We machine and assemble warehouse trucks and sell them through dealers, whose customers now want shelves brought to the picker.
We need a mobile robot that drives under a standing shelf, lifts it and carries it away.

1. We expect to sell 2,000 a year.
2. It carries 600 kg, shelf included, with the centre of gravity up to 1.1 m above the floor.
3. The shelves are 1 m square. Their underside is 275 mm above the floor, and their legs stand 900 mm apart, clear, both ways. The feet must rise at least 25 mm.
4. It turns on the spot within a circle of 1,100 mm.
5. A lifted shelf can keep its heading while the robot turns beneath it, and can be given a quarter turn in 3 s.
6. Lifting and lowering take 5 s at most. A power failure must not let the shelf down.
7. It drives at 2 m/s empty and 1.5 m/s laden, and stops from the laden speed within 1 m.
8. Floors are dry indoor concrete with 3 mm steps at joints and hollows of 8 mm.
9. It runs eight hours on a charge. Our 48 V, 30 A dock has two sprung pins, one 32 mm above the other, midway 132 mm above the floor. Each presses with 20 N.
10. It steers by the code marks on our floors and under our shelves. It works in fenced zones, but must stop for an obstacle ahead and on touching anything at either end. A stop button must be in reach from every side.
11. It weighs 190 kg at most, for the dealers' lift tables.
12. A dealer can change a drive wheel with hand tools, without opening the body.
13. We have few welders, and large tools must make sense at this volume.

## Design

## What the shelf asks for

The shelf leaves 275 mm of height and 900 mm of width. I set the lowered height at 246 mm and the stroke at 60 mm, so the robot passes with 29 mm to spare and raises the feet 31 mm.

Three load cases govern:

- **Lifting:** 600 kg plus an estimated 43 kg of deck and turntable, 643 × 9.81 = 6.3 kN.
- **Driving laden:** 773 kg at 1 m/s², plus 2% rolling resistance, needs 773 + 152 = 925 N at the tyres.
- **Turning the shelf:** an even 1 m square load has 600 × (1² + 1²)/12 = 100 kg m². At 1 rad/s² that takes 100 Nm, and a quarter turn lasts 2.5 s.

## Main choices

| Question | Chosen | Rejected | Why it loses |
|---|---|---|---|
| Body plan | circle of 950 mm cut by flats 750 mm apart | rectangle of the same size | its corners sweep 1,210 mm |
| Pressing the tyres down | rockers joining wheel and rear caster | springs alone | 2.8 kN of spring force would lift the empty robot, which weighs 1.7 kN |
| Lift | coupled bell cranks | scissors with 300 mm arms, 40 mm high when closed | they need about 47 kN of push at the start |
| Shelf heading | driven turntable | turning robot and shelf together | the shelf's corners sweep 1.41 m |

## Keeping grip under a changing load

The drive wheels stand on the turntable's axis, so the robot spins about its own centre. Each hangs on an iron rocker with a caster at its rear end. The rocker's pin is 156 mm behind the axle. With the casters trailing, the pins take 337/493 of the payload and the wheels 140/296 of that, so 32% of the payload presses on the tyres. With the robot's own weight and two light springs, I estimate 2.8 kN on the pair. The 925 N then needs a grip of 0.33.

Each wheel must give 925 × 0.1/2 = 46 Nm. Its 750 W gearmotor gives 39 Nm rated and 110 Nm peak, enough for starts of a second or two. An 8 mm hollow under one wheel turns its rocker about 2° of the 3.7° available.

## Lifting 600 kg in a shallow body

Two bell cranks with 60 mm arms raise the deck on four nearly upright links. Two couplers join their levers, so one drive lifts both ends. A crank of 30 mm throw pushes the front lever through a rod, with 7.7 kN at most.

The crank makes nearly half a turn per stroke. Its peak torque is about 6.3 kN × 30 mm = 190 Nm, and the 400:1 gearmotor gives 270 Nm. With a quarter lost to friction, that is 6.7 kN at the deck, a thin margin. Both ends of the stroke lie near the crank's dead centres, where the load hardly turns it, and a spring-applied brake holds the motor.

Eleven M6 screws drawn to 15 kN join crank and gear. At a friction of 0.12 on a 31.5 mm radius they hold 620 Nm. Two 25 mm posts in polymer bushes guide the deck. Rubber pads end the stroke below and rubber rings end it above.

## Turning the shelf

A bought slewing ring with 150 outside teeth carries the steel plate. A 25-tooth pinion and a 35:1 gearmotor drive it at 240 Nm rated and 85°/s. The upward code reader stays on the deck and looks through the plate's bore. Nothing electrical turns, so no slip ring is needed.

## Pieces, and what 2,000 a year allows

| Pieces | Material | Process | What it asks of the shape |
|---|---|---|---|
| Chassis, deck, guide towers | aluminium A356 | sand cast, machined | 1.5° draft on most walls, up to 3 mm stock on most machined faces, 6 mm on the deck's ring seat |
| Rockers, brackets, lower arms, pedestal, hubs | ductile iron | sand cast, machined | draft from one parting |
| Turntable plate, links, rod, couplers | S355 | laser cut, then machined | flat outlines |
| Pins, crank | 42CrMo4 | turned, hardened, ground | round sections |
| Pinion | 16MnCr5 | hobbed, case-hardened | room for the hob |
| Covers | PC-ABS | injection moulded | 4 mm wall, ribs and bosses drawn one way |
| Fascia, arches, bezels, disc | ABS | injection moulded | 1° draft on most walls |
| Tyres | TPU | moulded on the hub | two grooves key the 8 mm tread |
| Trays, ducts, brackets | DC01 | laser cut and bent | open troughs and angles |
| Pads | NBR | die cut | flat sheet |

A welded steel frame would need welders we lack. One casting gives the floor, ribs, caster domes, lift lugs and black skirt together.

## Power, sensing and stopping

A 48 V, 30 Ah pack lies across the rear. It holds 1,440 Wh. At an estimated mean of 144 W, eight hours use 80% of it.

One code reader looks down and one up. A scanner and a depth camera watch ahead. Two stop buttons at each end and two switch edges feed a safety controller, which takes the torque off and lets the brakes close.

Cables that run end to end cross the wheel motors in two ducts. The turntable motor's two cables rise with the deck in a free arch, bent at about 70 mm, nearly 8 times the thicker one's diameter.

## Building it and getting back in

1. Front casters go into the chassis.
2. The lift's drive and front bell crank are joined on the bench, lowered on to their dowels and pinned. The rear bell crank, couplers and guides follow, then the servo drives.
3. Each rocker arrives with its bracket, caster, gearmotor and arch. The wheel follows.
4. The deck is pinned to the links, then takes ring and pinion.
5. The other electrics, the battery and trim panels follow, then the covers, the plate, and last its disc and pads.

A wheel comes off outward after six M8 screws. The battery is harder to reach: the plate overhangs it, so the rear cover, inner disc and plate must come off first. I accept that to keep the body low.

## Against the brief

| Need | Verdict |
|---|---|
| 1, 13. Volume and works | no welded pieces, so met for labour; the large moulds are not costed |
| 2. 600 kg | lift force calculated at 6.3 of 6.7 kN; friction to be tested; a loss over 29% asks for a stronger gearmotor |
| 3. Shelf | met: 246 mm high, 772 mm wide over the bumpers, feet rise 31 mm, 25 asked |
| 4. Turning circle | met: 972 of 1,100 mm |
| 5. Heading, quarter turn | met by calculation: 2.5 of 3 s |
| 6. Lift time, power failure | 3.5 s at the planned mean speed; brake holding to be tested |
| 7. Speed, stopping | geared for 2 m/s; about 0.7 m to stop forwards at a grip of 0.5, to be tested |
| 8. Floor | the drive wheels follow the hollows, but a front caster can hang over one; starting laden against a 3 mm step needs an estimated grip of 0.38, to be tested |
| 9. Eight hours, dock | contacts fit the dock, 116 and 148 mm high, and their stay takes its pins' 40 N at under 40 MPa; run time has no slack beyond the 20% reserve, to be tested |
| 10. Guidance, stopping | devices fitted; function to be tested; a stop button near each corner puts two in reach of every side, under 230 mm in from a lifted shelf's edge; a lifted shelf reaches 14 mm or more past the switch edges at each end and can touch first, a miss; the fence gate's safe link is missed too |
| 11. Mass | 173 kg estimated, cables included; to be weighed |
| 12. Wheel change | met: six M8 screws face outward, and the 200 mm wheel leaves through a 208 mm arch |

The weak spots follow from my own choices:

- **Tipping backwards.** The rocker pins are the rear tipping line. The payload alone lifts the nose at 9.81 × 156/975 = 1.6 m/s², and the robot's weight raises that to about 1.8. A load 50 mm aft cuts the payload figure to 1.1. Laden starts must be gentle, and the robot reverses only slowly, to dock. The drives cap laden starts at 0.5 m/s², half the sizing case, and refuse to reverse under a lifted shelf: the robot can turn beneath it and leave forwards. Sideways, the payload tips over the line from front caster to rocker pin at about 9.81 × 233/1,100 = 2.1 m/s²: at 1.5 m/s, in bends under 1.1 m radius. A cap on speed in bends is still to be set.
- **Twisted floors.** The front casters are unsprung, so a twisted floor can unload one. A centred load still stands over 100 mm inside the other three supports; whether it rocks in bends, and so needs a pivoted caster beam, must be worked out.
- **Switch edges.** They leave 252 mm bare at each wheel. At the ends they are round, so a lifted shelf's straight side passes them by 14 mm in the middle, by nearly 190 mm where they bend into the flats, and by more at its corners. Under a lifted shelf I set the scanner to watch the shelf's full width ahead and stop the robot before it touches, to be tested with the shelf's own legs in view. Behind, the bar on laden reversing serves. The stop on touch stays open: it needs edges that reach past the shelf, or the buyer's consent to these measures, which isn't in yet.
- **Lift gap.** The gap under the raised plate has no guard, which only a fenced zone permits. The fence's gate must stay locked until the robots' torque is off, which needs a safe radio link to each. That need is missed: the link's protocol, the lock's controller and a way in past a robot that can't answer have to be worked out.
- **Rocker neck.** A 3 mm joint at 1.5 m/s would put an estimated 166 MPa into a neck 16 mm thick, against a fatigue limit of about 215: a margin of 1.3. A break could drop the shelf, so I ask for 2, which takes 2 × 166/215 = 1.54 times the section modulus. The neck is therefore 30 mm thick and has 1.6 times, which leaves 104 MPa and a margin of 2.1. The caster's pad bends nearly as hard at its edge, so it is 15 mm thick, with (15/12)² = 1.56 times the modulus of a 12 mm pad. Neither sum counts the cast skin, nor the pad's its sunk screw seats; these have to be added. Both need a test.

The model that follows doesn't have the safe radio link or a touch stop for the lifted shelf, which holds up its release. The drives' limits, the scanner's field and the gate lock must be set and proved before its first run, laden or empty.

design.py (build123d, millimetres) builds the pieces and their assembly, and ends with product, the parts list, where each made piece names the folder of its shop programs. Its other words: bodies: what moves as one, the first standing still; joins: how the copies of a body hold; joints: a tree, each at 0 in the pose drawn; stops: copies that meet at the end of a range; loops: pins that close a linkage; couples: gears, screws, belts and cables; rolls: how it runs on the floor; springs: their two ends; cables: drawn only; order: each copy with the way it comes from, and how far; show: about six seconds of the product at work; along: threaded on before the wire is fixed; carries: the load of its use; yearly: how many are made in a year; spec: the ratings, loads, sizes and flows of such a product; drives: what moves each axis; tools: tool points with their payload; unit: two parts of one bought reducer or screw. Part 1 of 4:

FILE: design.py
"""Shelf-lifting mobile robot for 600 kg. Forward is -x; the origin lies on the floor under the turntable."""

import functools
import math
from collections import namedtuple

from build123d import *


# Body outline: one circle about the turntable's axis, cut by two flats. Levels are (height, radius, half width).
BODY_R, BODY_W, CORNER_R = 475, 375, 50
SKIRT_Z, COVER_TOP = 66, 243
COVER_LEVELS = [(SKIRT_Z, BODY_R, BODY_W), (166, 471, 373), (170, 469.5, 372.9), (216, 465, 372), (236, 448, 371), (242, 402, 368), (COVER_TOP, 399, 367)]
COVER_WALL, SEAM, OPENING_R, LIP_Z = 4, 6, 344, 228
MOULD_DRAFT, CAST_DRAFT, CAST_FILLET = 1, 1.5, 3
WHEEL_CUT_R, WHEEL_CUT_RISE, BAND_R, BAND_DEPTH = 121, 6, 139, 1.8
MOUTH_X, MOUTH_R, BROW_Z = -280, 6, 188
WINDOW_W, WINDOW_TOP, PANE, PANE_EDGE_R = 144, 232, 2.5, 438
LENS_R, LENS_W, LENS_ARC, LENS_SUNK = 422, 10, 24, 2.4
BEZEL_ANGLE, BEZEL_W, BEZEL_TOP, SCOOP_X, SCOOP_R = 35, 200, 175, 458, 10
PANEL_W, PANEL_TOP, PANEL_WALL, PANEL_GAP = 84, 205, 3, 1
PANEL_LEVELS = [(SKIRT_Z, 473), (168, 469), (PANEL_TOP + 5, 464)]
PORT_Z, PORT_X, CONTACT_PITCH = 132, 436, 32
PORT_LEVELS = [(PORT_X, 30, 62), (452, 33, 64), (BODY_R, 74, 84)]  # the port's funnel: x, width, height
POWER_BUTTON_Z, REAR_STOP_Z = 187, 126
FASCIA_LEVELS = [(SKIRT_Z, 473, 373), (148, 471, 371), (158, 452, 366), (162, 362, 330)]
SLOT_BACK = [(-270, 379), (-348, 270), (-378, 70)]  # plan of the scanner slot's back wall
SLOT_TOP, RECESS_R, RECESS_Z, RECESS_Y = 191, 462, (79, 139), (150, 352)
FRONT_STOP_ANGLE, FRONT_STOP_Z = 43, 109
BUTTON_ANGLES, BUTTON_Z = (36, 31, 26), 114
STOP_HOLE, BUTTON_HOLE = 22.5, 19.5  # IEC 60947-5-1 D22, and the 19 mm metal push button
COVER_SCREW, CAP_D, CAP_H = (332, 208), 11, 5
SCANNER_X, SCANNER_Z = -422, 100
FASCIA_TABS, FASCIA_TAB_Z = [(-362, 50), (-273, 340)], 180
LIGHT_BOSS, LIGHT_BOARD_Z = (-402, 45), 221
NOSE_POST, BEARER_X, BEARER_END_X, BEARER_W, BEARER_T = (-366, 30), (-394, -352), (-382, -366), 236, 6  # a steel bearer takes a step on the nose
NOSE_RIB_T, NOSE_RIB_Z, NOSE_RIB_RADII, NOSE_REST_Y, NOSE_SPOKE_ANGLE, COVER_RIB_ANGLES = 2.2, (231, 224), (404.5, 435), (15, 58, 108), 15.5, (20, 45)
BEZEL_FEET, PANEL_FEET, PANEL_POST, FOOT_Z, FOOT_T, TAB_DRAFT = (447, 26), (452, 31), (433, 31), 67, 3, 0.55

# Turntable
PLATE_R, PLATE_Z, PLATE_T, PAD_T = 340, 232, 8, 6
PAD_R, PAD_STEP_R, PAD_STEP_ARC, PAD_GAP, PAD_ANGLE = 207, 224, 35, 4, 28
PAD_SCREWS = [(252, 17), (252, 62), (312, 48), (312, 67)]  # radius, and angle from the seam
DISC_R, DISC_T, DISC_STEP_R, DISC_STEP, DISC_SCREW_R, WELL_R, WELL_DEPTH = 204, 3, 156, 0.6, 175, 66, 28
HATCH_X, HATCH_SIZE, HATCH_ANGLE = 134, (56, 100), 7
MODULE, RING_TEETH, PINION_TEETH, BACKLASH = 2.5, 150, 25, 0.1
PINION_ANGLE, PINION_Z, PINION_W, TURN_RATIO = 210, 208, 22, 35
RING_BORE_R, RACE_R, RING_BOLT_R, RING_LAND_R, REGISTER = 128, 159, 141, 184, 1
PLATE_BORE_R, PLATE_BOLT_R, PLATE_BOLTS = 158, 172, 20  # drawn to 17 kN, the worst screw sees 17.2 kN with 600 kg standing 220 off centre
GUARD_R, GUARD_LOBE_R, GUARD_H, GUARD_T = 198, 44, 24, 1

# Wheels and suspension
WHEEL_R, TREAD, WHEEL_Y, WHEEL_W = 100, 8, 315, 45
RIM_R, CAP_R, WHEEL_BOLT_R, WEB = 78, 55, 64, (25, 41)
ARCH_R, ARCH_RIM_R, ARCH_FACE_Y, ARCH_BOTTOM = 104, 127, 364, 22
ARCH_SCREW_R, ARCH_CROWN, ARCH_GAP, WHEEL_RATIO = 88, 122, 3, 21
RIM_GROOVES, RIM_GROOVE_W, RIM_GROOVE_DEPTH = (9, 31), 5, 1.5  # they key the tyre
ROCKER_Y, ROCKER_T, HUB_L, ROCKER_SWING = 301, 16, 48, 3.7  # 10 each way at the wheel
PIVOT_X, PIVOT_Z = 156, 125  # about midway between wheel and caster: the tyres carry 38% of the laden weight, and the nose stays down to 1.8 m/s2
DRIVE_FLANGE, DRIVE_BOLT_R, DRIVE_MOTOR, DRIVE_MOTOR_L = 140, 80, 116, 182
PIN_D, EAR_T, END_PLAY, RUN_PLAY, PRESS = 25, 15, 0.5, 0.04, 0.02
REAR_CASTER, FRONT_CASTER = (278, 264), (-355, 138)
CASTER_H, CASTER_R, CASTER_TRAIL, CASTER_BOLTS, CASTER_SEAT = 98, 37.5, 18, 50, 12
SPRING_AT, SPRING_Z, SPRING_D, SPRING_WIRE, SPRING_COILS, SPRING_FREE, SPRING_FITTED = (-100, 230), 96, 28, 2.5, 6, 78, 56  # 88 N, and 22 to 154 N over the swing
BUFFER_AT, BUFFER_H, BUMP_AT, BUMP_D, BUMP_T, BUMP_SHANK, BUMP_HEAD = (-112, 290), 15, (-100, 266), 30, 5, 12, 6  # the rocker's two stops
DOWEL_D, DOWEL_L, DOWEL_SEAT = 8, 24, 11

# Chassis
CLEARANCE, SKIRT_INSET = 22, 1
FLOOR_T, RIM_T, RIB_T, RIB_TOP, BED_TOP, SEAT_Z, STOCK = 6, 6, 5, 46, 48, 50, 3
DOME_R, DOME_TOP_R, DOME_WALL, DOME_SEAT_R, CASTER_WELL_R = 66, 48, 7, 46, 68
BUMPER_Z, BUMPER_H, BUMPER_T, BUMPER_END = 38, 22, 12, 126
POST_AF, SHORT_POST, LONG_POST, POST_STUD = 12, 130, 180, 14

# Lift: a crank pushes the levers of two coupled bell cranks (the lower arms), whose knees raise the deck on four upright links (the upper arms).
# 600 kg asks 192 Nm of the crank before friction, 7.7 kN of the rod and 0.5 kN of the guides.
STROKE, ARM_L, LEVER_ANGLE, ARM_PIVOT = 60, 60, 80, (-61, 96)
UPPER_L, LIFT_X, UPPER_Z = 112, 115, 169
SHAFT_D, EYE_R, SHANK_W, CHEEK_T, LEVER_T, INNER_Y = 20, 18, 16, 16, 15, 69.5
COUPLER_T, LINK_T = 10, 20
CRANK_X, CRANK_Z, THROW, ROD_L, LIFT_RATIO = -228, 125, 30, 151, 400  # the dead centres lie 0.3 under and 0.6 over the stroke, within the give of its rubber stops
WEB_T, LIFT_FLANGE_Y, JOURNAL_D, BEARING_W = 16, 55, 85, 13  # ball bearing 61817
GUIDE_AT, GUIDE_D, GUIDE_PLAY, BUSH_D, BUSH_L, TOWER_TOP, TOWER_BOLT_R = (-110, 145), 25, 0.08, 28, 30, 160, 37
DECK_R, DECK_Z, DECK_TOP, SPIGOT_TOP, REST_T, SOCKET = 178, 191, 205, 208, 3, 25
READER_BOLT_R, HOME_AT = 47, (0, -88)

# Electrics
BATTERY_X, BATTERY_SIZE, TRAY_T, STRAP_Y, STRAP_BOLTS = 290, (170, 370, 158), 2, 160, 206
CUSHION, CUSHION_FITTED, CUSHION_PITCH = (40, 24, 5), 3.5, 120  # the straps squeeze the foam by 30%
BOARD_AT, BOARD_SIZE, BOARD_BOLTS, BOARD_T, STANDOFF = (-338, 124), (100, 120), (90, 104), 1.6, 8
SENSOR_Y, SENSOR_Z, SENSOR_FEET = -38, 119, (-19, 12)  # two sensors see the crank pin's end, with the lift down and up
LID_SIZE, LID_H, LID_T, LID_WINDOW, LID_LINTEL, SPACER_L = (114, 132), 36, 2, 76, 4, 30  # the control board's lid
STAY_W, STAY_T, STAY_TOP, STAY_FEET = 32, 4, 142, [(-18, -7), (-18, 7)]  # steel stays behind the stop buttons and the charge port
FRONT_STAY_INSET = 3.3  # from the recess to a flat stay whose edges bear on the fascia's round wall
LOOP_STAY, LOOP_CLAMP_Z, LOOP_TOP, LOOP_R = (-277, -162), (114, 142), 216, 70  # the turntable motor's cables arch from the deck to the chassis, and bend at 7.7 d or more over the stroke
CABLE_ARM_W, CABLE_ARM_BOLTS, CLAMP_W, CLAMP_WALL, CLAMP_TAB = 20, 40, 12, 1.5, 2
CONTACT_D, CONTACT_H, CONTACT_AF, CONTACT_FLANGE, CONTACT_STUD = 18, 8, 20, 4, 24
CARRIER_W, CARRIER_T, CARRIER_Z, CARRIER_SLOT, CARRIER_BOLTS, CARRIER_BOLT_Z, CARRIER_LAP = 45, 10, (62, 166), 3, 30, 74, 30
DUCT_X, DUCT_Y, DUCT_W, DUCT_H, DUCT_T, DUCT_POST_X = (-112, 318), 244, 64, 18, 1.5, 122
LEFT_EXIT, RIGHT_EXIT = (-120, 10), (10, 190)  # where the wall of a duct is open toward the drives
CROSS_POST, CROSS_W, CLIP_AT, CLIP_PITCH = (-306, 222), 32, (0, -77), 22
SCANNER_FEET, SCANNER_BOLTS, CAMERA_X, CAMERA_Z, CAMERA_BOLTS = 126, 70, -426, 204, 45

UP, DOWN, LEFT, RIGHT, FORE, AFT = (0, 0, 1), (0, 0, -1), (0, -1, 0), (0, 1, 0), (-1, 0, 0), (1, 0, 0)
PITCH = {3: 0.5, 4: 0.7, 5: 0.8, 6: 1, 8: 1.25, 10: 1.5, 12: 1, 19: 1, 22: 1}
ON_BASE = (Align.CENTER, Align.CENTER, Align.MIN)

# Boxed units on the chassis: case size, seats (x, y, angle) and sockets on top (x, y)
Unit = namedtuple("Unit", "size seats top")
DRIVE_SOCKETS = {"motor": (10, -10), "encoder": (0, -30), "supply": (-10, 32), "bus in": (-10, 18), "bus out": (-10, 4), "resistor": (10, 32)}
UNITS = {
    "Servo drive": Unit((34, 80, 80), [(-85, -155, 180), (-124, -155, 180), (85, 155, 0), (124, 155, 0)], list(DRIVE_SOCKETS.values())),
    "Precharge relay": Unit((34, 50, 30), [(104, -256, 90)], [(0, -12), (0, 12)]),
    "Brake resistor": Unit((30, 50, 16), [(104, 256, 90)], [(0, 16)]),
    "Fuse panel": Unit((44, 84, 56), [(412, -88, 0)], [(x, y) for x in (-12, 12) for y in range(-36, 37, 12)]),
    "Contactor": Unit((44, 40, 62), [(412, 112, 0)], [(12, -10), (12, 10), (-12, 0)]),
    "Charge relay": Unit((30, 28, 34), [(394, 58, 0)], [(8, -7), (8, 7), (-8, 7), (-8, -7)]),
    "Recovery diode": Unit((20, 26, 16), [(432, 64, 0)], [(0, -7), (0, 7)]),
    "Wake resistor": Unit((16, 20, 12), [(413, 168, 0)], [(0, -5.5), (0, 5.5)]),
    "Converter": Unit((44, 98, 38), [(-152, 282, 0)], [(0, y) for y in range(-36, 37, 24)]),
    "Safety controller": Unit((45, 86, 100), [(-254, -282, 0)], [(x, y) for x in (-14, 0, 14) for y in range(-32, 33, 16)]),
    "Radio": Unit((56, 36, 28), [(-338, -256, 0)], [(18, 0)]),
}
EAR, PLUG = 7, 5  # reach of a unit's screw ears and of its sockets
HEAT_SEATS = {"Recovery diode": 34, "Wake resistor": 26}  # diameters of the faced bosses that cool these units' bases


def polar(r, angle, about=(0, 0)):
    return about[0] + r * math.cos(math.radians(angle)), about[1] + r * math.sin(math.radians(angle))


def heading(a, b):
    return math.degrees(math.atan2(b[1] - a[1], b[0] - a[0]))


def circle_of(r, count, start=0, about=(0, 0)):
    return [polar(r, start + 360 * k / count, about) for k in range(count)]


def grid_of(dx, dy, about=(0, 0)):
    return sorted({(about[0] + i * dx / 2, about[1] + j * dy / 2) for i in (-1, 1) for j in (-1, 1)})


def both_sides(points):
    return [(x, side * y) for side in (-1, 1) for x, y in points]


def turned(points, angle, about=(0, 0)):
    return [polar(math.hypot(x, y), math.degrees(math.atan2(y, x)) + angle, about) for x, y in points]


def at_z(points, z):
    return [(x, y, z) for x, y in points]


def at_y(points, y):
    return [(x, y, z) for x, z in points]


def rise(run, angle):
    return run * math.tan(math.radians(angle))


def side_plane(y):
    """Sketch plane with x across and z up; it extrudes toward -y."""
    return Plane.XZ.offset(-y)


def block(x, y, z):
    return Solid.make_box(abs(x[1] - x[0]), abs(y[1] - y[0]), abs(z[1] - z[0]), Plane((min(x), min(y), min(z))))


def polygon(points, plane=Plane.XY):
    twice_area = sum(a[0] * b[1] - a[1] * b[0] for a, b in zip(points, [*points[1:], points[0]]))
    return Face(Wire.make_polygon([plane.from_local_coords(p) for p in (points if twice_area > 0 else points[::-1])]))


def spun(profile):
    """A solid of revolution about z from (radius, z) corners."""
    return Solid.revolve(polygon(profile, Plane.XZ), 360, Axis.Z)


def boss(d, root, tip, draft=CAST_DRAFT):
    """A drafted round boss along z, d across at its tip."""
    return spun([(0, root), (d / 2 + rise(abs(tip - root), draft), root), (d / 2, tip), (0, tip)])


def rib(a, b, t, root, tip, draft=CAST_DRAFT):
    """A drafted rib from a to b in plan, t thick at its tip."""
    length, more = math.dist(a, b), 2 * rise(abs(tip - root), draft)
    foot = Face.make_rect(length + more, t + more, Plane((0, 0, root), x_dir=AFT, z_dir=UP if tip > root else DOWN))
    place = Location(((a[0] + b[0]) / 2, (a[1] + b[1]) / 2, 0), heading(a, b))
    return Solid.extrude_taper(foot, (0, 0, tip - root), draft).moved(place)


def cast_flank(half, floor, tip, draft):
    """One side of a rib or boss that rises from a floor with a fillet, from the axis round to the axis."""
    root = half + rise(tip - floor - CAST_FILLET, draft)
    arc = [(root + CAST_FILLET * a, 0, floor + CAST_FILLET * b) for a, b in ((1, -0.02), (0.35, 0.35), (0, 1))]
    lines = [((0, 0, floor - 1), arc[0]), (arc[2], (half, 0, tip)), ((half, 0, tip), (0, 0, tip))]
    return [Edge.make_three_point_arc(*arc), *(Edge.make_line(*ends) for ends in lines)]


def cast_boss(d, floor, tip, draft=CAST_DRAFT):
    return Solid.revolve(Face(Wire([*cast_flank(d / 2, floor, tip, draft), Edge.make_line((0, 0, tip), (0, 0, floor - 1))])), 360, Axis.Z)


def cast_rib(a, b, t, floor, tip):
    section = Face(Wire([edge.rotate(Axis.Z, turn) for turn in (-90, 90) for edge in cast_flank(t / 2, floor, tip, 2)]))
    return Solid.extrude(Location(a, heading(a, b)) * section, Vector(b) - Vector(a))


def inside_corners(solid):
    normals = {}
    for face in solid.faces():
        for edge in face.edges():
            normals.setdefault(edge, []).append(face.normal_at(edge @ 0.5))
    return [edge for edge, n in normals.items() if n[0].dot(n[-1]) < 0.6 and solid.is_inside(edge @ 0.5 + (n[0] - n[-1]) / 5)]


# A set of like holes. kind: drill, tap, ream or bore; sink: a 90 degree countersink's diameter; counter: a counterbore's (diameter, depth).
Holes = namedtuple("Holes", "name points along d depth kind blind sink counter", defaults=("drill", False, 0, None))


def drilled_d(holes):
    return round(holes.d - PITCH[holes.d] + 0.01, 1) if holes.kind == "tap" else math.floor(2 * holes.d - 0.5) / 2 if holes.kind == "ream" else holes.d


def drilled_depth(holes):
    return holes.depth + (3 * PITCH[holes.d] if holes.kind == "tap" else 3) * holes.blind


def cut_holes(table):
    tools = []
    for holes in table:
        r, deep = holes.d / 2, drilled_depth(holes)
        if holes.counter:
            profile = [(0, -2), (holes.counter[0] / 2, -2), (holes.counter[0] / 2, holes.counter[1]), (r, holes.counter[1])]
        elif holes.sink:
            profile = [(0, -0.2), (holes.sink / 2 + 0.2, -0.2), (r, holes.sink / 2 - r)]
        else:
            profile = [(0, -0.2), (r, -0.2)]
        profile.append((r, holes.depth))
        if deep > holes.depth:
            r = drilled_d(holes) / 2
            profile += [(r, holes.depth), (r, deep)]
        tool = spun([*profile, (0, deep + (0.6 * r if holes.blind else 0))])
        tools += [tool.moved(Location(Plane(p, z_dir=holes.along))) for p in holes.points]
    add(tools, mode=Mode.SUBTRACT)


def folded(path, t, width):
    """A strip along y, bent through the (x, z) corners of its middle line, with an inner radius of t."""
    ways = [(Vector(b) - Vector(a)).normalized() for a, b in zip(path, path[1:])]
    turns = list(zip([ways[0], *ways], [*ways, ways[-1]]))
    corners = [(Vector(p) + Vector(-(u + v).Y, (u + v).X) * (side * t / 2 / (1 + u.dot(v))), side * u.cross(v).Z) for side in (1, -1) for p, (u, v) in list(zip(path, turns))[::side]]
    section = polygon([(p.X, p.Y) for p, _ in corners])
    for p, turn in corners:
        if abs(turn) > 0.1:
            section = section.fillet_2d(t if turn > 0 else 2 * t, [section.vertices().sort_by_distance(p)[0]])
    return Solid.extrude(side_plane(width / 2) * section, (0, -width, 0))


def gear_outline(teeth):
    """Involute teeth of 20 degrees, the first on +x."""
    pitch_r = MODULE * teeth / 2
    base_r, root_r, tip_r = pitch_r * math.cos(math.radians(20)), pitch_r - 1.25 * MODULE, pitch_r + MODULE

    def half(r):
        involute = [math.tan(a) - a for a in (math.radians(20), math.acos(min(base_r / r, 1)))]
        return math.degrees((math.pi * MODULE / 2 - BACKLASH) / (2 * pitch_r) + involute[0] - involute[1])

    radii, edges = (root_r, pitch_r, tip_r), []
    for k in range(teeth):
        angle = 360 * k / teeth
        up, down = ([polar(r, angle + side * half(r)) for r in radii] for side in (-1, 1))
        onward = polar(root_r, angle + 360 / teeth - half(root_r))
        edges += [Edge.make_three_point_arc(*up), Edge.make_line(up[2], down[2]), Edge.make_three_point_arc(*down[::-1]), Edge.make_line(down[0], onward)]
    return Face(Wire(edges))


# ---------------------------------------------------------------- Covers and trim


def outline(z, r, w, corner):
    x = math.sqrt((r - corner) ** 2 - (w - corner) ** 2)
    angle = math.degrees(math.atan2(w - corner, x))
    start, middle, edges = polar(r, angle), polar(corner, (angle + 90) / 2, (x, w - corner)), []
    for i in (1, -1):
        edges.append(Edge.make_three_point_arc((i * start[0], -start[1], z), (i * r, 0, z), (i * start[0], start[1], z)))
        edges.append(Edge.make_line((-x, i * w, z), (x, i * w, z)))
        edges += [Edge.make_three_point_arc(*((i * u, j * v, z) for u, v in (start, middle, (x, w)))) for j in (1, -1)]
    return Wire(edges)


def hull(levels, inset=0):
    """The body lofted through its levels. With an inset: the room that far inside it, open below."""
    slopes = [math.atan2(a[1] - b[1], b[0] - a[0]) for a, b in zip(levels, levels[1:])]
    wires = []
    for k, ((z, r, w), below, above) in enumerate(zip(levels, [0, *slopes], [*slopes, math.pi / 2])):
        lean, depth = (below + above) / 2, inset / math.cos((above - below) / 2)
        wires.append(outline(z - (depth * math.sin(lean) if k else bool(inset)), r - depth * math.cos(lean), w - inset, CORNER_R - inset))
    return Solid.make_loft(wires, ruled=True)


def notch(width, top, angle=0):
    """An opening in the round end of a cover, open below, with draft on its sides."""
    foot = width / 2 + rise(top - SKIRT_Z + 10, MOULD_DRAFT)
    shape = polygon([(-foot, SKIRT_Z - 10), (foot, SKIRT_Z - 10), (width / 2, top), (-width / 2, top)], Plane.YZ.offset(BODY_R - 60))
    return Solid.extrude(shape.fillet_2d(3, shape.vertices().group_by(Axis.Z)[-1]), (300, 0, 0)).rotate(Axis.Z, angle)


def arch_outline(r, place):
    """A half round about the axle on two drafted legs; place(x, z) gives each point."""
    x, z = polar(r, MOULD_DRAFT, (0, WHEEL_R))
    foot, low = x + rise(z - SKIRT_Z + 10, MOULD_DRAFT), SKIRT_Z - 10
    legs = [place(-x, z), place(-foot, low), place(foot, low), place(x, z)]
    return Wire([Edge.make_three_point_arc(legs[3], place(0, WHEEL_R + r), legs[0]), *(Edge.make_line(a, b) for a, b in zip(legs, legs[1:]))])


def wheel_band(side):
    """The sunk band round a wheel opening, and the room outside it."""
    (z0, _, w0), (z1, _, w1) = COVER_LEVELS[:2]
    steps = ((BAND_R, -BAND_DEPTH), (BAND_R + 8, 2), (BAND_R + 12, 60))
    return Solid.make_loft([arch_outline(r, lambda x, z: (x, side * (w0 + (w1 - w0) * (z - z0) / (z1 - z0) + out), z)) for r, out in steps], ruled=True)


def cover_openings(end):
    """What opens a cover from below: the seam, the wheel openings and the notches. end: -1 front, 1 rear."""
    seam = [(end * (SEAM / 2 + rise(COVER_TOP - z, MOULD_DRAFT)), z) for z in (0, 400)]
    tools = [Solid.extrude(polygon([*seam, (-end * 600, 400), (-end * 600, 0)], side_plane(600)), (0, -1200, 0))]
    arch = Solid.extrude(Face(arch_outline(WHEEL_CUT_R, lambda x, z: (x, -600, z + WHEEL_CUT_RISE))), (0, 1200, 0))
    tools.append(arch.split(Plane.XY.offset(WHEEL_R + WHEEL_CUT_R), Keep.BOTTOM))  # its crown is flat
    if end > 0:
        return [*tools, notch(PANEL_W, PANEL_TOP), *(notch(BEZEL_W, BEZEL_TOP, side * BEZEL_ANGLE) for side in (-1, 1))]
    mouth = polygon([(MOUTH_X + rise(SKIRT_Z, MOULD_DRAFT), 0), (MOUTH_X - rise(BROW_Z - SKIRT_Z, MOULD_DRAFT), BROW_Z), (-600, BROW_Z), (-600, 0)], side_plane(600))
    mouth = mouth.fillet_2d(MOUTH_R, [mouth.vertices().sort_by_distance((MOUTH_X, 600, BROW_Z))[0]])
    return [*tools, Solid.extrude(mouth, (0, -1200, 0)), notch(WINDOW_W, WINDOW_TOP, 180)]


def lens_arc(profile, arc):
    return Solid.revolve(polygon(profile, Plane.XZ), arc, Axis.Z).rotate(Axis.Z, 180 - arc / 2)


def cover_screws(end):
    return both_sides([(end * COVER_SCREW[0], COVER_SCREW[1])])


def cover(end):
    under, seat = COVER_TOP - COVER_WALL, SEAT_Z + LONG_POST
    with BuildPart() as ribs:
        add([rib(polar(end * (OPENING_R + 2), side * angle), polar(end * 455, side * angle), 2, under + 1, LIP_Z + 1, MOULD_DRAFT) for side in (-1, 1) for angle in COVER_RIB_ANGLES])
        add(hull(COVER_LEVELS, COVER_WALL / 2), mode=Mode.INTERSECT)
    with BuildPart() as part:
        add(hull(COVER_LEVELS))
        add(hull(COVER_LEVELS, COVER_WALL), mode=Mode.SUBTRACT)
        add(boss(2 * OPENING_R + 6, under + 1, LIP_Z, MOULD_DRAFT))  # lip round the turntable
        add(boss(2 * OPENING_R, COVER_TOP + 1, LIP_Z - 1, MOULD_DRAFT), mode=Mode.SUBTRACT)
        add(ribs.part)
        with Locations(*cover_screws(end)):
            add(boss(17, under + 1, seat, MOULD_DRAFT))
            add(boss(CAP_D, COVER_TOP + 1, seat + COVER_WALL, MOULD_DRAFT), mode=Mode.SUBTRACT)
            add(boss(5.5, seat + COVER_WALL + 1, seat - 1, MOULD_DRAFT), mode=Mode.SUBTRACT)
        for tool in (*cover_openings(end), wheel_band(-1), wheel_band(1)):
            add(tool, mode=Mode.SUBTRACT)
    return part.part


BEARER_Z = SEAT_Z + LONG_POST


def nose_ribs():
    """A cross rib on each side of the light strip, spokes that tie them to the brow, and rests that stand on the bearer."""
    root, half, lip, inner = COVER_TOP - COVER_WALL + 1, NOSE_RIB_T / 2, OPENING_R + 2, NOSE_RIB_RADII[0]
    with BuildPart() as part:
        for r, z in zip(NOSE_RIB_RADII, NOSE_RIB_Z):
            flare = half + rise(root - z, MOULD_DRAFT)
            add(lens_arc([(r - half, z), (r + half, z), (r + flare, root), (r - flare, root)], 2 * COVER_RIB_ANGLES[0]))
        for side in (-1, 1):
            add([rib(polar(-r, side * angle), polar(-BODY_R, side * angle), NOSE_RIB_T, root, NOSE_RIB_Z[1], MOULD_DRAFT) for r, angle in ((inner, NOSE_SPOKE_ANGLE), (lip, COVER_RIB_ANGLES[0]))])
            add([rib(*((-math.sqrt(r**2 - y**2), side * y) for r in (lip, inner)), NOSE_RIB_T, root, BEARER_Z + BEARER_T, MOULD_DRAFT) for y in NOSE_REST_Y])
        add(hull(COVER_LEVELS, COVER_WALL / 2), mode=Mode.INTERSECT)
    return part.part


def make_front_cover():
    inner, outer = LENS_R - LENS_W / 2, LENS_R + LENS_W / 2
    with BuildPart() as part:
        add(cover(-1))
        add(nose_ribs())
        add(lens_arc([(inner, 234), (outer, 234), (outer + 0.2, 246), (inner - 0.2, 246)], LENS_ARC), mode=Mode.SUBTRACT)
        with Locations(*both_sides([LIGHT_BOSS])):  # bosses for the light board
            add(boss(6.5, COVER_TOP - 3, LIGHT_BOARD_Z + BOARD_T, MOULD_DRAFT))
            add(boss(2.1, LIGHT_BOARD_Z, LIGHT_BOARD_Z + 12, 0.5), mode=Mode.SUBTRACT)
    return part.part


def make_rear_cover():
    return cover(1)


BEARER_HOLES = [Holes("screws", at_z(both_sides([NOSE_POST]), BEARER_T), DOWN, 5.5, BEARER_T, sink=11.3)]


def bearer_outline():
    front, back = BEARER_X
    half = [(front, BEARER_W / 4), *((x, BEARER_W / 2) for x in BEARER_END_X), (back, BEARER_W / 4)]
    return softened([*half, *((x, -y) for x, y in half[::-1])], 4, Plane.XY)


def make_nose_bearer():
    with BuildPart() as part:
        extrude(bearer_outline(), BEARER_T, dir=UP)
        cut_holes(BEARER_HOLES)
    return part.part


def make_screw_cap():
    with BuildPart() as part:
        add(boss(CAP_D + 0.2, 0, -CAP_H, MOULD_DRAFT))
        chamfer(part.edges().sort_by(Axis.Z)[-1], 0.5)
        add(boss(CAP_D - 2.5, -CAP_H, -1.5, MOULD_DRAFT), mode=Mode.SUBTRACT)
    return part.part


def roof(r, under=0):
    """Height of the covers' sloping top at radius r, or of a face that far under it."""
    (z0, r0, _), (z1, r1, _) = COVER_LEVELS[-3:-1]
    slope = (z1 - z0) / (r1 - r0)
    return z0 + slope * (r - r0) - under * math.hypot(1, slope)


def make_light_lens():
    def section(half_low, half_high, low, high):
        return [(r, roof(r, under)) for r, under in ((LENS_R - half_low, low), (LENS_R + half_low, low), (LENS_R + half_high, high), (LENS_R - half_high, high))]

    with BuildPart() as part:
        add(lens_arc(section(10, 10, COVER_WALL + 2, COVER_WALL + 0.05), LENS_ARC + 1))  # flange for the adhesive tape
        add(lens_arc(section(LENS_W / 2 - 0.1, LENS_W / 2 - 0.3, COVER_WALL + 1, LENS_SUNK), LENS_ARC - 0.1))
        add(lens_arc(section(3, 2.5, COVER_WALL + 3, LENS_SUNK + 2), LENS_ARC - 0.7), mode=Mode.SUBTRACT)
    return part.part


def make_camera_window():
    with BuildPart() as part:
        add(hull(COVER_LEVELS, COVER_WALL + 0.05))
        add(block((-BODY_R, -400), (-WINDOW_W / 2 - 12, WINDOW_W / 2 + 12), (BROW_Z, COVER_TOP)), mode=Mode.INTERSECT)
        add(hull(COVER_LEVELS, COVER_WALL + PANE), mode=Mode.SUBTRACT)
        Cylinder(PANE_EDGE_R, COVER_TOP, align=ON_BASE, mode=Mode.SUBTRACT)
    return part.part


def slot_back(inset):
    """Plan of the scanner slot's back wall, from left to right."""
    half = [(x + inset * k, y) for (x, y), k in zip(SLOT_BACK, (1.25, 1.15, 1))]
    return [(x, -y) for x, y in half] + half[::-1]


def fascia_body(inset, top):
    low, high = RECESS_Z[0] - inset, RECESS_Z[1] + inset
    with BuildPart() as back:
        extrude(polygon([*slot_back(inset), (-200, 379), (-200, -379)], Plane.XY.offset(144)), top - 144)
        extrude(Face(outline(140, 470 - inset, 370 - inset, CORNER_R - inset)), 200, dir=UP, mode=Mode.INTERSECT)
    with BuildPart() as recess:
        add(spun([(RECESS_R - inset, low), (RECESS_R + 20, low - 8), (RECESS_R + 20, high + 8), (RECESS_R - inset, high)]))
        near, far = RECESS_Y[0] - inset, RECESS_Y[1] + inset
        extrude([polygon([(-500, side * (near - 8)), (-400, side * near), (-290, side * far), (-500, side * (far + 20))]) for side in (-1, 1)], 200, mode=Mode.INTERSECT)
    with BuildPart() as part:
        add(hull(FASCIA_LEVELS, inset))
        add(back.part)
        add(recess.part, mode=Mode.SUBTRACT)
    return part.part


def on_fascia(angle, z, r=RECESS_R):
    """A seat in the fascia's recess; z points outward."""
    return Location(Plane((*polar(r, 180 - angle), z), z_dir=(*polar(1, 180 - angle), 0)))


FASCIA_END, CAMERA_SEAT = MOUTH_X - 3, FASCIA_TAB_Z + FOOT_T + 0.15
FASCIA_HOLES = [
    *(Holes("stop button", [(*polar(RECESS_R, 180 - a), FRONT_STOP_Z)], (*polar(1, -a), 0), STOP_HOLE, 5) for a in (-FRONT_STOP_ANGLE, FRONT_STOP_ANGLE)),
    *(Holes("push button", [(*polar(RECESS_R, 180 - a), BUTTON_Z)], (*polar(1, -a), 0), BUTTON_HOLE, 5) for a in BUTTON_ANGLES),
]


def scanner_opening():
    return boss(55, 260, 150, MOULD_DRAFT).moved(Location((SCANNER_X, 0, 0)))


def screw_tabs(points, z, way, reach, slotted=True):
    """Tabs that taper along x (way: 1 or -1) from the wall that bounds the solid reach."""
    with BuildPart() as tab:
        with BuildSketch(Plane.YZ.offset(-45)):
            Rectangle(19, FOOT_T - 0.06 + 2 * rise(45, TAB_DRAFT))
        extrude(amount=54, taper=TAB_DRAFT)
        if slotted:
            with BuildSketch():
                Circle(5.5 / 2)
                add(polygon([(0, -2.75), (10, -3), (10, 3), (0, 2.75)]))
            extrude(amount=FOOT_T, both=True, mode=Mode.SUBTRACT)
    return [tab.part.moved(Location((x, y, z + FOOT_T / 2), 90 - 90 * way)) & reach for x, y in both_sides(points)]


def fascia_moulding():
    with BuildPart() as part:
        add(fascia_body(0, SLOT_TOP))
        add(fascia_body(PANEL_WALL, SLOT_TOP + 1), mode=Mode.SUBTRACT)
        add(block((FASCIA_END, 600), (-600, 600), (0, 300)), mode=Mode.SUBTRACT)
        add(block((-390, -360), (-64, 64), (CAMERA_SEAT, 200)), mode=Mode.SUBTRACT)  # passage for the camera bracket
        add(scanner_opening(), mode=Mode.SUBTRACT)
        add(screw_tabs(FASCIA_TABS, FASCIA_TAB_Z, 1, fascia_body(PANEL_WALL / 2, SLOT_TOP)))
    return part.part


def make_fascia():
    with BuildPart() as part:
        add(fascia_moulding())
        cut_holes(FASCIA_HOLES)
    return part.part


def panel_drum(inset):
    """The round on which the rear panels lie."""
    (z0, r0), middle, (z1, r1) = PANEL_LEVELS
    return spun([(0, 0), (r0 + 1 - inset, 0), (middle[1] - inset, middle[0]), (r1 - inset, z1), (r1 - inset, 300), (0, 300)]).rotate(Axis.Z, 180)


def bezel_body(inset):
    low, floor = 88 - inset, SCOOP_X - inset
    ends = [polygon([(-half, z), (half, z), (half, 320), (-half, 320)], Plane.YZ.offset(x)) for x, half, z in ((floor, 40 + inset / 2, low), (floor + 4, 46 + inset / 2, low - 3), (floor + 4.1, 88, low - 3.1), (floor + 24, 120, low - 18))]
    with BuildPart() as part:
        add(panel_drum(inset))
        add(Solid.make_loft([end.fillet_2d(SCOOP_R, end.vertices().group_by(Axis.Z)[0]).outer_wire() for end in ends], ruled=True), mode=Mode.SUBTRACT)
    return part.part


def make_stop_bezel():
    with BuildPart() as part:
        add(bezel_body(0))
        add(notch(BEZEL_W - 2 * PANEL_GAP, BEZEL_TOP - PANEL_GAP), mode=Mode.INTERSECT)
        add(bezel_body(PANEL_WALL), mode=Mode.SUBTRACT)
        split(bisect_by=Plane.XY.offset(SKIRT_Z))
        add(screw_tabs([BEZEL_FEET], FOOT_Z, -1, panel_drum(PANEL_WALL / 2)))
        cut_holes([Holes("stop button", [(SCOOP_X, 0, REAR_STOP_Z)], FORE, STOP_HOLE, 5)])
    return part.part


def charge_panel_body(inset):
    with BuildPart() as part:
        add(panel_drum(inset))
        for (x, width, height), back in zip(PORT_LEVELS, (inset, 0.4 * inset, 0.4 * inset)):
            with BuildSketch(Plane.YZ.offset(x - back)):
                with Locations((0, PORT_Z)):
                    RectangleRounded(width + 2 * inset, height + 2 * inset, 5 + inset)
        loft(ruled=True, mode=Mode.SUBTRACT)
    return part.part


POWER_BUTTON_X = 464.5
CONTACTS_AT = [(PORT_X, 0, PORT_Z + side * CONTACT_PITCH / 2) for side in (1, -1)]
POST_TOP = SEAT_Z + SHORT_POST
CHARGE_PANEL_HOLES = [Holes(name, at_z(both_sides([at]), POST_TOP + FOOT_T + 0.3), DOWN, d, FOOT_T + 1) for name, at, d in (("upper screws", PANEL_POST, 5.5), ("way to the lower screws", PANEL_FEET, 10.5))]


def charge_panel_moulding():
    with BuildPart() as seat:  # flat seat for the button's nut
        add(boss(28, 9, 0, MOULD_DRAFT).moved(Location(Plane((POWER_BUTTON_X - 2.5, 0, POWER_BUTTON_Z), z_dir=AFT))))
        add(panel_drum(PANEL_WALL / 2), mode=Mode.INTERSECT)
    with BuildPart() as part:
        add(charge_panel_body(0))
        add(notch(PANEL_W - 2 * PANEL_GAP, PANEL_TOP - PANEL_GAP), mode=Mode.INTERSECT)
        add(charge_panel_body(PANEL_WALL), mode=Mode.SUBTRACT)
        split(bisect_by=Plane.XY.offset(SKIRT_Z))
        add([*screw_tabs([PANEL_FEET], FOOT_Z, -1, panel_drum(PANEL_WALL / 2)), seat.part])
        add(screw_tabs([PANEL_POST], POST_TOP, -1, panel_drum(PANEL_WALL / 2), slotted=False))
        cut_holes([Holes("power button", [(POWER_BUTTON_X + 3, 0, POWER_BUTTON_Z)], FORE, BUTTON_HOLE, 8, counter=(23, 3)), Holes("contacts", CONTACTS_AT, FORE, CONTACT_D + 3, 5)])
    return part.part


def make_charge_panel():
    with BuildPart() as part:
        add(charge_panel_moulding())
        cut_holes(CHARGE_PANEL_HOLES)
    return part.part


ARCH_SCREWS = [polar(ARCH_SCREW_R, angle) for angle in (0, 90, 180)]
ARCH_DEPTH = ARCH_FACE_Y - ROCKER_Y


def make_wheel_arch():
    """About the axle, z outward from the rocker's face, y up."""
    wall, root = PANEL_WALL, ARCH_R - rise(ARCH_DEPTH, MOULD_DRAFT)
    with BuildPart() as part:
        add(spun([(root, 0), (root + wall, 0), (ARCH_R + wall, ARCH_DEPTH - wall), (ARCH_RIM_R, ARCH_DEPTH - wall), (ARCH_RIM_R, ARCH_DEPTH), (ARCH_R + 1.5, ARCH_DEPTH), (ARCH_R, ARCH_DEPTH - 1.5)]))
        add(block((-150, 150), (-150, ARCH_BOTTOM - WHEEL_R), (-1, 70)), mode=Mode.SUBTRACT)
        extrude(polygon([(ARCH_CROWN + rise(ARCH_DEPTH - z, MOULD_DRAFT), z) for z in (0, 70)] + [(150, 70), (150, 0)], Plane.YZ), 150, both=True, mode=Mode.SUBTRACT)  # room under the covers at full bump
        with BuildSketch():  # screw tabs
            with PolarLocations(ARCH_SCREW_R + 10, 3, 0, 270):
                SlotCenterToCenter(20, 20)
            Circle(root + 1, mode=Mode.INTERSECT)
            with Locations(*ARCH_SCREWS):
                Circle(5.5 / 2, mode=Mode.SUBTRACT)
        extrude(amount=wall)
    return part.part


def skirt_outline(z, inset=0):
    inset += SKIRT_INSET + rise(z - CLEARANCE, CAST_DRAFT)
    return outline(z, BODY_R - inset, BODY_W - inset, CORNER_R - inset)


def make_bumper():
    """Self-adhesive switch edge, as it lies round the rear of the skirt."""
    low, high = BUMPER_Z - BUMPER_H / 2, BUMPER_Z + BUMPER_H / 2
    lip = [(low, BUMPER_T - 5), (low + 2, BUMPER_T - 2), (low + 4, BUMPER_T - 2), (low + 6, BUMPER_T - 4)]
    bead = [(low + 10, BUMPER_T), (high - 7, BUMPER_T), (high - 2, BUMPER_T - 2), (high, BUMPER_T - 6)]
    with BuildPart() as part:
        add(Solid.make_loft([skirt_outline(z, -out) for z, out in lip + bead], ruled=True))
        add(Solid.make_loft([skirt_outline(z) for z in (CLEARANCE, SKIRT_Z)], ruled=True), mode=Mode.SUBTRACT)
        split(bisect_by=Plane.YZ.offset(BUMPER_END))
    return part.part


# ---------------------------------------------------------------- Turntable top

PLATE_TOP = PLATE_Z + PLATE_T
PAD_POINTS = [polar(r, PAD_ANGLE + angle + 90 * k) for k in range(4) for r, angle in PAD_SCREWS]
DISC_POINTS = circle_of(DISC_SCREW_R, 4, 45)
PLATE_POINTS = circle_of(PLATE_BOLT_R, PLATE_BOLTS)
REGISTER_R = RING_LAND_R + 0.05  # the recess that centres the plate on the slewing ring
PLATE_HOLES = [
    Holes("ring screws", at_z(PLATE_POINTS, PLATE_T), DOWN, 9, PLATE_T, sink=18),
    Holes("pad screws", at_z(PAD_POINTS, PLATE_T), DOWN, 4, PLATE_T, "tap"),
    Holes("disc screws", at_z(DISC_POINTS, PLATE_T), DOWN, 4, PLATE_T, "tap"),
]


def hatch():
    """The window through which the slewing ring's screws are reached."""
    with BuildSketch() as sketch:
        with Locations(Location((*polar(HATCH_X, HATCH_ANGLE), 0), HATCH_ANGLE)):
            RectangleRounded(*HATCH_SIZE, 5)
    return sketch.sketch


def plate_outline():
    with BuildSketch() as sketch:
        Circle(PLATE_R)
        Circle(PLATE_BORE_R, mode=Mode.SUBTRACT)
        SlotCenterPoint((HOME_AT[0], (HOME_AT[1] - PLATE_BORE_R) / 2), HOME_AT, 20)  # tongue for the home sensor
    return sketch.sketch


def make_turntable_plate():
    with BuildPart() as part:
        extrude(plate_outline(), PLATE_T)
        Cylinder(REGISTER_R, REGISTER, align=ON_BASE, mode=Mode.SUBTRACT)
        cut_holes(PLATE_HOLES)
    return part.part


def pad_outline():
    with BuildSketch() as step:
        Circle(PAD_STEP_R)
        add(polygon([(0, 0), polar(300, -5), polar(300, PAD_STEP_ARC)]), mode=Mode.INTERSECT)
    with BuildSketch() as sketch:
        Circle(PLATE_R - 2)
        Circle(PAD_R, mode=Mode.SUBTRACT)
        with Locations((PAD_GAP / 2, PAD_GAP / 2)):
            Rectangle(PLATE_R, PLATE_R, align=Align.MIN, mode=Mode.INTERSECT)
        add(step.sketch, mode=Mode.SUBTRACT)
        with Locations(*(polar(r, angle) for r, angle in PAD_SCREWS)):
            Circle(7.5 / 2, mode=Mode.SUBTRACT)
    return sketch.sketch


def make_pad():
    with BuildPart() as part:
        extrude(pad_outline(), PAD_T)
    return part.part


def make_inner_disc():
    """It lies on the plate and covers the ring's screws; z = 0 is its top."""
    throat = WELL_R - rise(WELL_DEPTH, 6)
    with BuildPart() as part:
        top = [(DISC_R, 0), (DISC_STEP_R + DISC_STEP, 0), (DISC_STEP_R, -DISC_STEP), (WELL_R + 1, -DISC_STEP), (WELL_R, -DISC_STEP - 1)]
        add(spun([*top, (throat, -WELL_DEPTH), (throat + 2.5, -WELL_DEPTH), (WELL_R + 2.3, -DISC_T), (DISC_R, -DISC_T)]))
        extrude(hatch(), -DISC_T, mode=Mode.SUBTRACT)
        cut_holes([Holes("screws", at_z(DISC_POINTS, 0), DOWN, 4.5, DISC_T + 1, sink=9)])
    return part.part


# ---------------------------------------------------------------- Wheels (z outward from the inner edge)

WHEEL_POINTS = circle_of(WHEEL_BOLT_R, 6)
HUB_R = WHEEL_R - TREAD
HUB_HOLES = [Holes("wheel screws", at_z(WHEEL_POINTS, WEB[1]), DOWN, 9, WEB[1] - WEB[0], counter=(14, 10))]
HUB_FRONT = [(RIM_R + 3, WHEEL_W), (RIM_R - 1, WEB[1]), (CAP_R + 1, WEB[1]), (CAP_R, WEB[1] - 1)]
HUB_BACK = [(RIM_R + 1, 0), (RIM_R, 1), (RIM_R, WEB[0]), (CAP_R + 1, WEB[0]), (CAP_R, WEB[0] + 1)]


def rim_grooves():
    root = HUB_R - RIM_GROOVE_DEPTH
    return [spun([(root, z), (HUB_R + 1, z), (HUB_R + 1, z + RIM_GROOVE_W), (root, z + RIM_GROOVE_W)]) for z in RIM_GROOVES]


def make_wheel_hub():
    with BuildPart() as part:
        add(spun([(HUB_R, 0), (HUB_R, WHEEL_W), *HUB_FRONT, *HUB_BACK[::-1]]))
        add(rim_grooves(), mode=Mode.SUBTRACT)
        cut_holes(HUB_HOLES)
    return part.part


def make_tyre():
    with BuildPart() as part:
        with BuildSketch(Plane.XZ) as section:
            with Locations((HUB_R, 0)):
                Rectangle(TREAD, WHEEL_W, align=Align.MIN)
            fillet(section.vertices().group_by(Axis.X)[-1], 5)
        revolve(axis=Axis.Z)
        add(rim_grooves())
    return part.part


# ---------------------------------------------------------------- Suspension

HUB_Y = ROCKER_Y - HUB_L / 2
DRIVE_POINTS = [polar(DRIVE_BOLT_R, 45 + 90 * k + offset) for k in range(4) for offset in (-7, 7)]
CASTER_TOP = CASTER_H + CASTER_SEAT
CASTER_PAD_TOP = CASTER_TOP + 3  # the rocker's pad is thicker than the screws' seats, and their heads lie sunk in it
ROCKER_REACH, NOSE_REACH, NOSE_X, NOSE_Z = 75, 90, (-124, -78), (82.5, 99.5)
ROCKER_HOLES = [
    Holes("gearmotor screws", [(x, ROCKER_Y, WHEEL_R + z) for x, z in DRIVE_POINTS], LEFT, 9, ROCKER_T),
    Holes("arch screws", [(x, ROCKER_Y, WHEEL_R + z) for x, z in ARCH_SCREWS], LEFT, 5, 10, "tap", True),
    Holes("pivot", [(PIVOT_X, ROCKER_Y, PIVOT_Z)], LEFT, PIN_D + 3, HUB_L, "bore", sink=PIN_D + 4),
    Holes("caster screw heads", at_z(grid_of(CASTER_BOLTS, CASTER_BOLTS, REAR_CASTER), CASTER_PAD_TOP), DOWN, 19, CASTER_PAD_TOP - CASTER_TOP, "face"),
    Holes("caster screws", at_z(grid_of(CASTER_BOLTS, CASTER_BOLTS, REAR_CASTER), CASTER_TOP), DOWN, 9, CASTER_SEAT, sink=18),
    Holes("spring post", [(*SPRING_AT, NOSE_Z[1])], DOWN, 22, NOSE_Z[1] - NOSE_Z[0], counter=(SPRING_D + 1, NOSE_Z[1] - SPRING_Z)),
    Holes("stop post", [(*BUMP_AT, NOSE_Z[1])], DOWN, 22, NOSE_Z[1] - NOSE_Z[0], counter=(BUMP_D + 6, NOSE_Z[1] - SPRING_Z)),
]
CASTER_PAD_X = (REAR_CASTER[0] - 35, REAR_CASTER[0] + 40)
NECK_X, NECK_Z, NECK_T, NECK_R, NECK_LAP = 220, 97, 30, 30, 4


def clipped_square(size, clip):
    return polygon([p for k in range(4) for p in turned([(size / 2, size / 2 - clip), (size / 2 - clip, size / 2)], 90 * k)])


def drafted(face, amount):
    """A convex face drawn out along its normal with casting draft."""
    return Solid.extrude_taper(face, face.normal_at() * amount, CAST_DRAFT)


def softened(points, r, plane):
    face = polygon(points, plane)
    return face.fillet_2d(r, face.vertices())


def neck_plan():
    """The rocker's neck leaves the web on a radius and flares into the caster pad."""
    web, edge, back = ROCKER_Y - NECK_T, ROCKER_Y - ROCKER_REACH, ROCKER_Y + STOCK
    rear_in, rear_out = CASTER_PAD_X
    with BuildSketch() as sketch:
        with BuildLine():
            flare = FilletPolyline((PIVOT_X, web), (NECK_X, web), (rear_in + NECK_LAP, edge), radius=NECK_R)
            Polyline(flare @ 1, (rear_out, edge), (rear_out, back), (PIVOT_X, back), flare @ 0)
        make_face()
    return sketch.face()

def rocker_casting():
    parting, (rear_in, rear_out) = side_plane(ROCKER_Y + STOCK), CASTER_PAD_X
    web = [(-78, 27), (78, 27), (78, 69), (PIVOT_X - 20, NECK_Z), (rear_in - 8, NECK_Z), (rear_in - 8, 123), (PIVOT_X, 143), (78, 143), (78, 176), (22, 176), (9, 199), (-9, 199), (-22, 176), (-78, 176), (-78, 108), (-116, 103), (-116, 88), (-78, 70)]
    neck = [(PIVOT_X, NECK_Z), (rear_in + 8, NECK_Z), (rear_in + 4, 113), (rear_in - 4, 121), (PIVOT_X, 141)]
    with BuildPart() as part:
        add(drafted(softened(web, 6, parting), ROCKER_T + STOCK))
        window = side_plane(ROCKER_Y - ROCKER_T - 1) * Pos(0, WHEEL_R) * clipped_square(DRIVE_MOTOR + 4, 20)
        add(drafted(-window, ROCKER_T + STOCK + 2), mode=Mode.SUBTRACT)
        with Locations(parting.location * Pos(PIVOT_X, PIVOT_Z)):
            add(boss(44, 0, HUB_L + 2 * STOCK))
        add(drafted(softened(neck, 4, parting), ROCKER_REACH + STOCK) & Solid.extrude(neck_plan(), (0, 0, 2 * PIVOT_Z)))
        for (x0, x1), (z0, z1), reach in (((rear_in, rear_out - 1), (CASTER_H - 4, CASTER_PAD_TOP + 4), ROCKER_REACH), (NOSE_X, NOSE_Z, NOSE_REACH)):
            add(drafted(softened([(x0, z0), (x1, z0), (x1, z1), (x0, z1)], 4, parting), reach + STOCK))
    return part.part


@functools.cache
def make_right_rocker():
    with BuildPart() as part:
        add(rocker_casting())
        add(block((-200, 400), (ROCKER_Y, 400), (0, 250)), mode=Mode.SUBTRACT)
        add(block((PIVOT_X - 24, PIVOT_X + 24), (200, ROCKER_Y - HUB_L), (0, 250)), mode=Mode.SUBTRACT)
        add([block(CASTER_PAD_X, (200, 400), z) for z in ((0, CASTER_H), (CASTER_PAD_TOP, 250))], mode=Mode.SUBTRACT)
        cut_holes(ROCKER_HOLES)
    return part.part


def make_left_rocker():
    return mirror(make_right_rocker(), Plane.XZ)


FORK_IN = HUB_L / 2 + END_PLAY
FORK_OUT = FORK_IN + EAR_T
FORK_R, FORK_LOCK = 21, (FORK_IN + FORK_OUT) / 2
BRACKET_X, BRACKET_W, BRACKET_BASE, BRACKET_PARTING, FORK_FLOOR = (-56, -2), 134, 12, -10, 38
BRACKET_TURN = 180  # the sole lies behind the pin, between the wheel and the caster
BRACKET_MIDDLE = (sum(BRACKET_X) / 2, 0)
BRACKET_POINTS, BRACKET_DOWELS = (grid_of(pitch, 110, BRACKET_MIDDLE) for pitch in (32, 0))
BRACKET_HOLES = [
    Holes("dowels", at_z(BRACKET_DOWELS, 0), UP, DOWEL_D + 0.02, BRACKET_BASE + STOCK, "ream", sink=DOWEL_D + 1),
    Holes("screws", at_z(BRACKET_POINTS, 0), UP, 9, BRACKET_BASE + STOCK),
    Holes("screw seats", at_z(BRACKET_POINTS, BRACKET_BASE + STOCK), DOWN, 17, STOCK, "face"),
    Holes("set screw", [(0, FORK_LOCK, PIVOT_Z - SEAT_Z + FORK_R)], DOWN, 5, FORK_R - PIN_D / 2 + 1, "tap"),
    Holes("pivot", [(0, -FORK_OUT, PIVOT_Z - SEAT_Z)], RIGHT, PIN_D, 2 * FORK_OUT, "ream", sink=PIN_D + 1),
]


def lug(r, height, y0, y1):
    """A cast lug on z = 0 with a round head about y, drafted all round."""
    head, lean = polar(r, 4, (0, height)), rise(height + r, CAST_DRAFT)
    with BuildPart() as part:
        with BuildSketch(side_plane(y1 + 10)):
            with BuildLine():
                foot = head[0] + rise(head[1], 4)
                Polyline((-head[0], head[1]), (-foot, 0), (foot, 0), head)
                ThreePointArc(head, (0, height + r), (-head[0], head[1]))
            make_face()
        extrude(amount=y1 - y0 + 20)
        extrude(polygon([(y0 - lean, 0), (y1 + lean, 0), (y1, height + r + 1), (y0, height + r + 1)], Plane.YZ), 2 * r, both=True, mode=Mode.INTERSECT)
    return part.part


def rocker_bracket_casting():
    """A fork that leans toward +x, drawn along x."""
    (front, back), pin = BRACKET_X, (0, PIVOT_Z - SEAT_Z)
    low, high = polar(FORK_R, -24, pin), polar(FORK_R, 86, pin)
    with BuildPart() as part:
        for x in (front, BRACKET_PARTING, FORK_R + 1):
            stock = STOCK - rise(abs(x - BRACKET_PARTING), CAST_DRAFT)
            edge, top = BRACKET_W / 2 + stock, BRACKET_BASE + stock
            half = [(edge, -stock), (edge, top), (FORK_OUT + stock, top), (FORK_OUT + stock, 120), (FORK_IN - stock, 120), (FORK_IN - stock, top)]
            with BuildSketch(Plane.YZ.offset(x)) as fork:
                add(polygon([*half, *((-y, z) for y, z in half[::-1])]))
                fillet([v for v in fork.vertices().group_by(Axis.Y)[1] if abs(v.X) < edge - 1], CAST_FILLET)
        loft(ruled=True)
        with BuildSketch(Plane.XZ):
            with BuildLine():
                crown = (BRACKET_PARTING, high[1] + rise(high[0] - BRACKET_PARTING, 4))
                Polyline(high, crown, (-FORK_R - 3, pin[1] + 12), (front - 1, BRACKET_BASE + 5), (front - 1, -5), (back, -5), (back, BRACKET_BASE + 8), low)
                ThreePointArc(low, polar(FORK_R, 30, pin), high)
            make_face()
        extrude(amount=BRACKET_W, both=True, mode=Mode.INTERSECT)
    return part.part


def make_rocker_bracket():
    with BuildPart() as part:
        add(rocker_bracket_casting())
        split(bisect_by=Plane.XY)
        add([block((-70, 40), y, (FORK_FLOOR, 120)) for y in ((-FORK_IN, FORK_IN), (FORK_OUT, 80), (-80, -FORK_OUT))], mode=Mode.SUBTRACT)
        cut_holes(BRACKET_HOLES)
    return part.part


GROOVE_D, GROOVE_W, CLIP_T, SHAFT_END = {20: 19, 25: 23.9}, 1.3, 1.2, 6  # DIN 471
CLIP_GAP = 0.3


def clipped_shaft(d, grip):
    """A pin for a width of 2 x grip, with a circlip groove at each end."""
    with BuildPart() as part:
        Cylinder((d - RUN_PLAY) / 2, 2 * (grip + SHAFT_END))
        chamfer(part.edges().filter_by(GeomType.CIRCLE), 1)
        for side in (-1, 1):
            near, far = side * (grip + CLIP_GAP), side * (grip + CLIP_GAP + GROOVE_W)
            add(spun([(GROOVE_D[d] / 2, near), (d, near), (d, far), (GROOVE_D[d] / 2, far)]), mode=Mode.SUBTRACT)
    return part.part


def make_rocker_pin():
    return clipped_shaft(PIN_D, FORK_OUT)


def make_rocker_spring():
    return sleeve(SPRING_D - 2 * SPRING_WIRE, SPRING_D, SPRING_FITTED)


def post_hole(length):
    return Holes("screw", [(0, 0, length)], DOWN, 5, 12, "tap", True, 6)


POST_FOOT = [(3.1, 0), (3.1, -2), (4, -2), (4, 1 - POST_STUD), (3, -POST_STUD), (0, -POST_STUD)]  # M8 stud with its relief
STOP_POST = round(SPRING_Z + rise(PIVOT_X - BUMP_AT[0] + BUMP_D / 2, ROCKER_SWING) + BUMP_T - SEAT_Z, 1)


def post(length):
    with BuildPart() as part:
        with BuildSketch():
            RegularPolygon(POST_AF / 2, 6, major_radius=False)
        extrude(amount=length)
        add(spun([(0, 0), *POST_FOOT]))
        cut_holes([post_hole(length)])
    return part.part


def make_short_post():
    return post(SHORT_POST)


def make_long_post():
    return post(LONG_POST)


SPRING_TOP, SPRING_STUD = SPRING_Z + SPRING_FITTED, 10
SPRING_SHOULDER, SPRING_RELIEF_D, SPRING_RELIEF_W = SPRING_TOP - SEAT_Z, 7.7, 3


def make_spring_post():
    """Its stud stands above the free spring, so that the nut starts by hand and draws the washer down to the shoulder. The duct sits on the stud's end."""
    r, root, relief = SPRING_STUD / 2, SPRING_RELIEF_D / 2, SPRING_SHOULDER + SPRING_RELIEF_W
    with BuildPart() as part:
        add(post(SHORT_POST))
        add(spun([(POST_AF, SPRING_SHOULDER), (root, SPRING_SHOULDER), (root, relief), (r, relief), (r, SHORT_POST - 0.8), (r - 0.8, SHORT_POST), (POST_AF, SHORT_POST)]), mode=Mode.SUBTRACT)
    return part.part


def make_stop_post():
    """It passes through the rocker's nose, and its head ends the wheel's rise."""
    with BuildPart() as part:
        add(spun([(0, STOP_POST), (BUMP_SHANK / 2, STOP_POST), (BUMP_SHANK / 2, 0), *POST_FOOT]))
        with BuildSketch(Plane.XY.offset(STOP_POST)):
            RegularPolygon(BUMP_D / 2, 6, major_radius=False)
        extrude(amount=BUMP_HEAD)
    return part.part


def make_bump_ring():
    return sleeve(BUMP_SHANK + 1, BUMP_D, BUMP_T)


# ---------------------------------------------------------------- Lift

# Across the lift, from the middle outward: rod, lever, coupler; further out the arm's cheek or the deck's lug, then the link or the chassis' lug.
WEB_Y = LINK_T / 2 + END_PLAY
LEVER_FACES = (WEB_Y, WEB_Y + LEVER_T)
COUPLER_Y, LINK_Y = LEVER_FACES[1] + END_PLAY, INNER_Y + END_PLAY
LEVER_GRIP, OUTER_Y = COUPLER_Y + COUPLER_T, LINK_Y + LINK_T
EYE_WALL = EYE_R - SHAFT_D / 2


def meeting(a, from_a, b, from_b):
    """Where two links meet that swing about a and b, left of the line from a to b."""
    far = math.dist(a, b)
    return polar(from_a, heading(a, b) + math.degrees(math.acos((far**2 + from_a**2 - from_b**2) / (2 * far * from_a))), a)


LEVER_EYE = polar(ARM_L, 180 - LEVER_ANGLE)
LEVER_TIP, LEVER_WAY = polar(ARM_L + EYE_R, 180 - LEVER_ANGLE), polar(-1, 180 - LEVER_ANGLE)
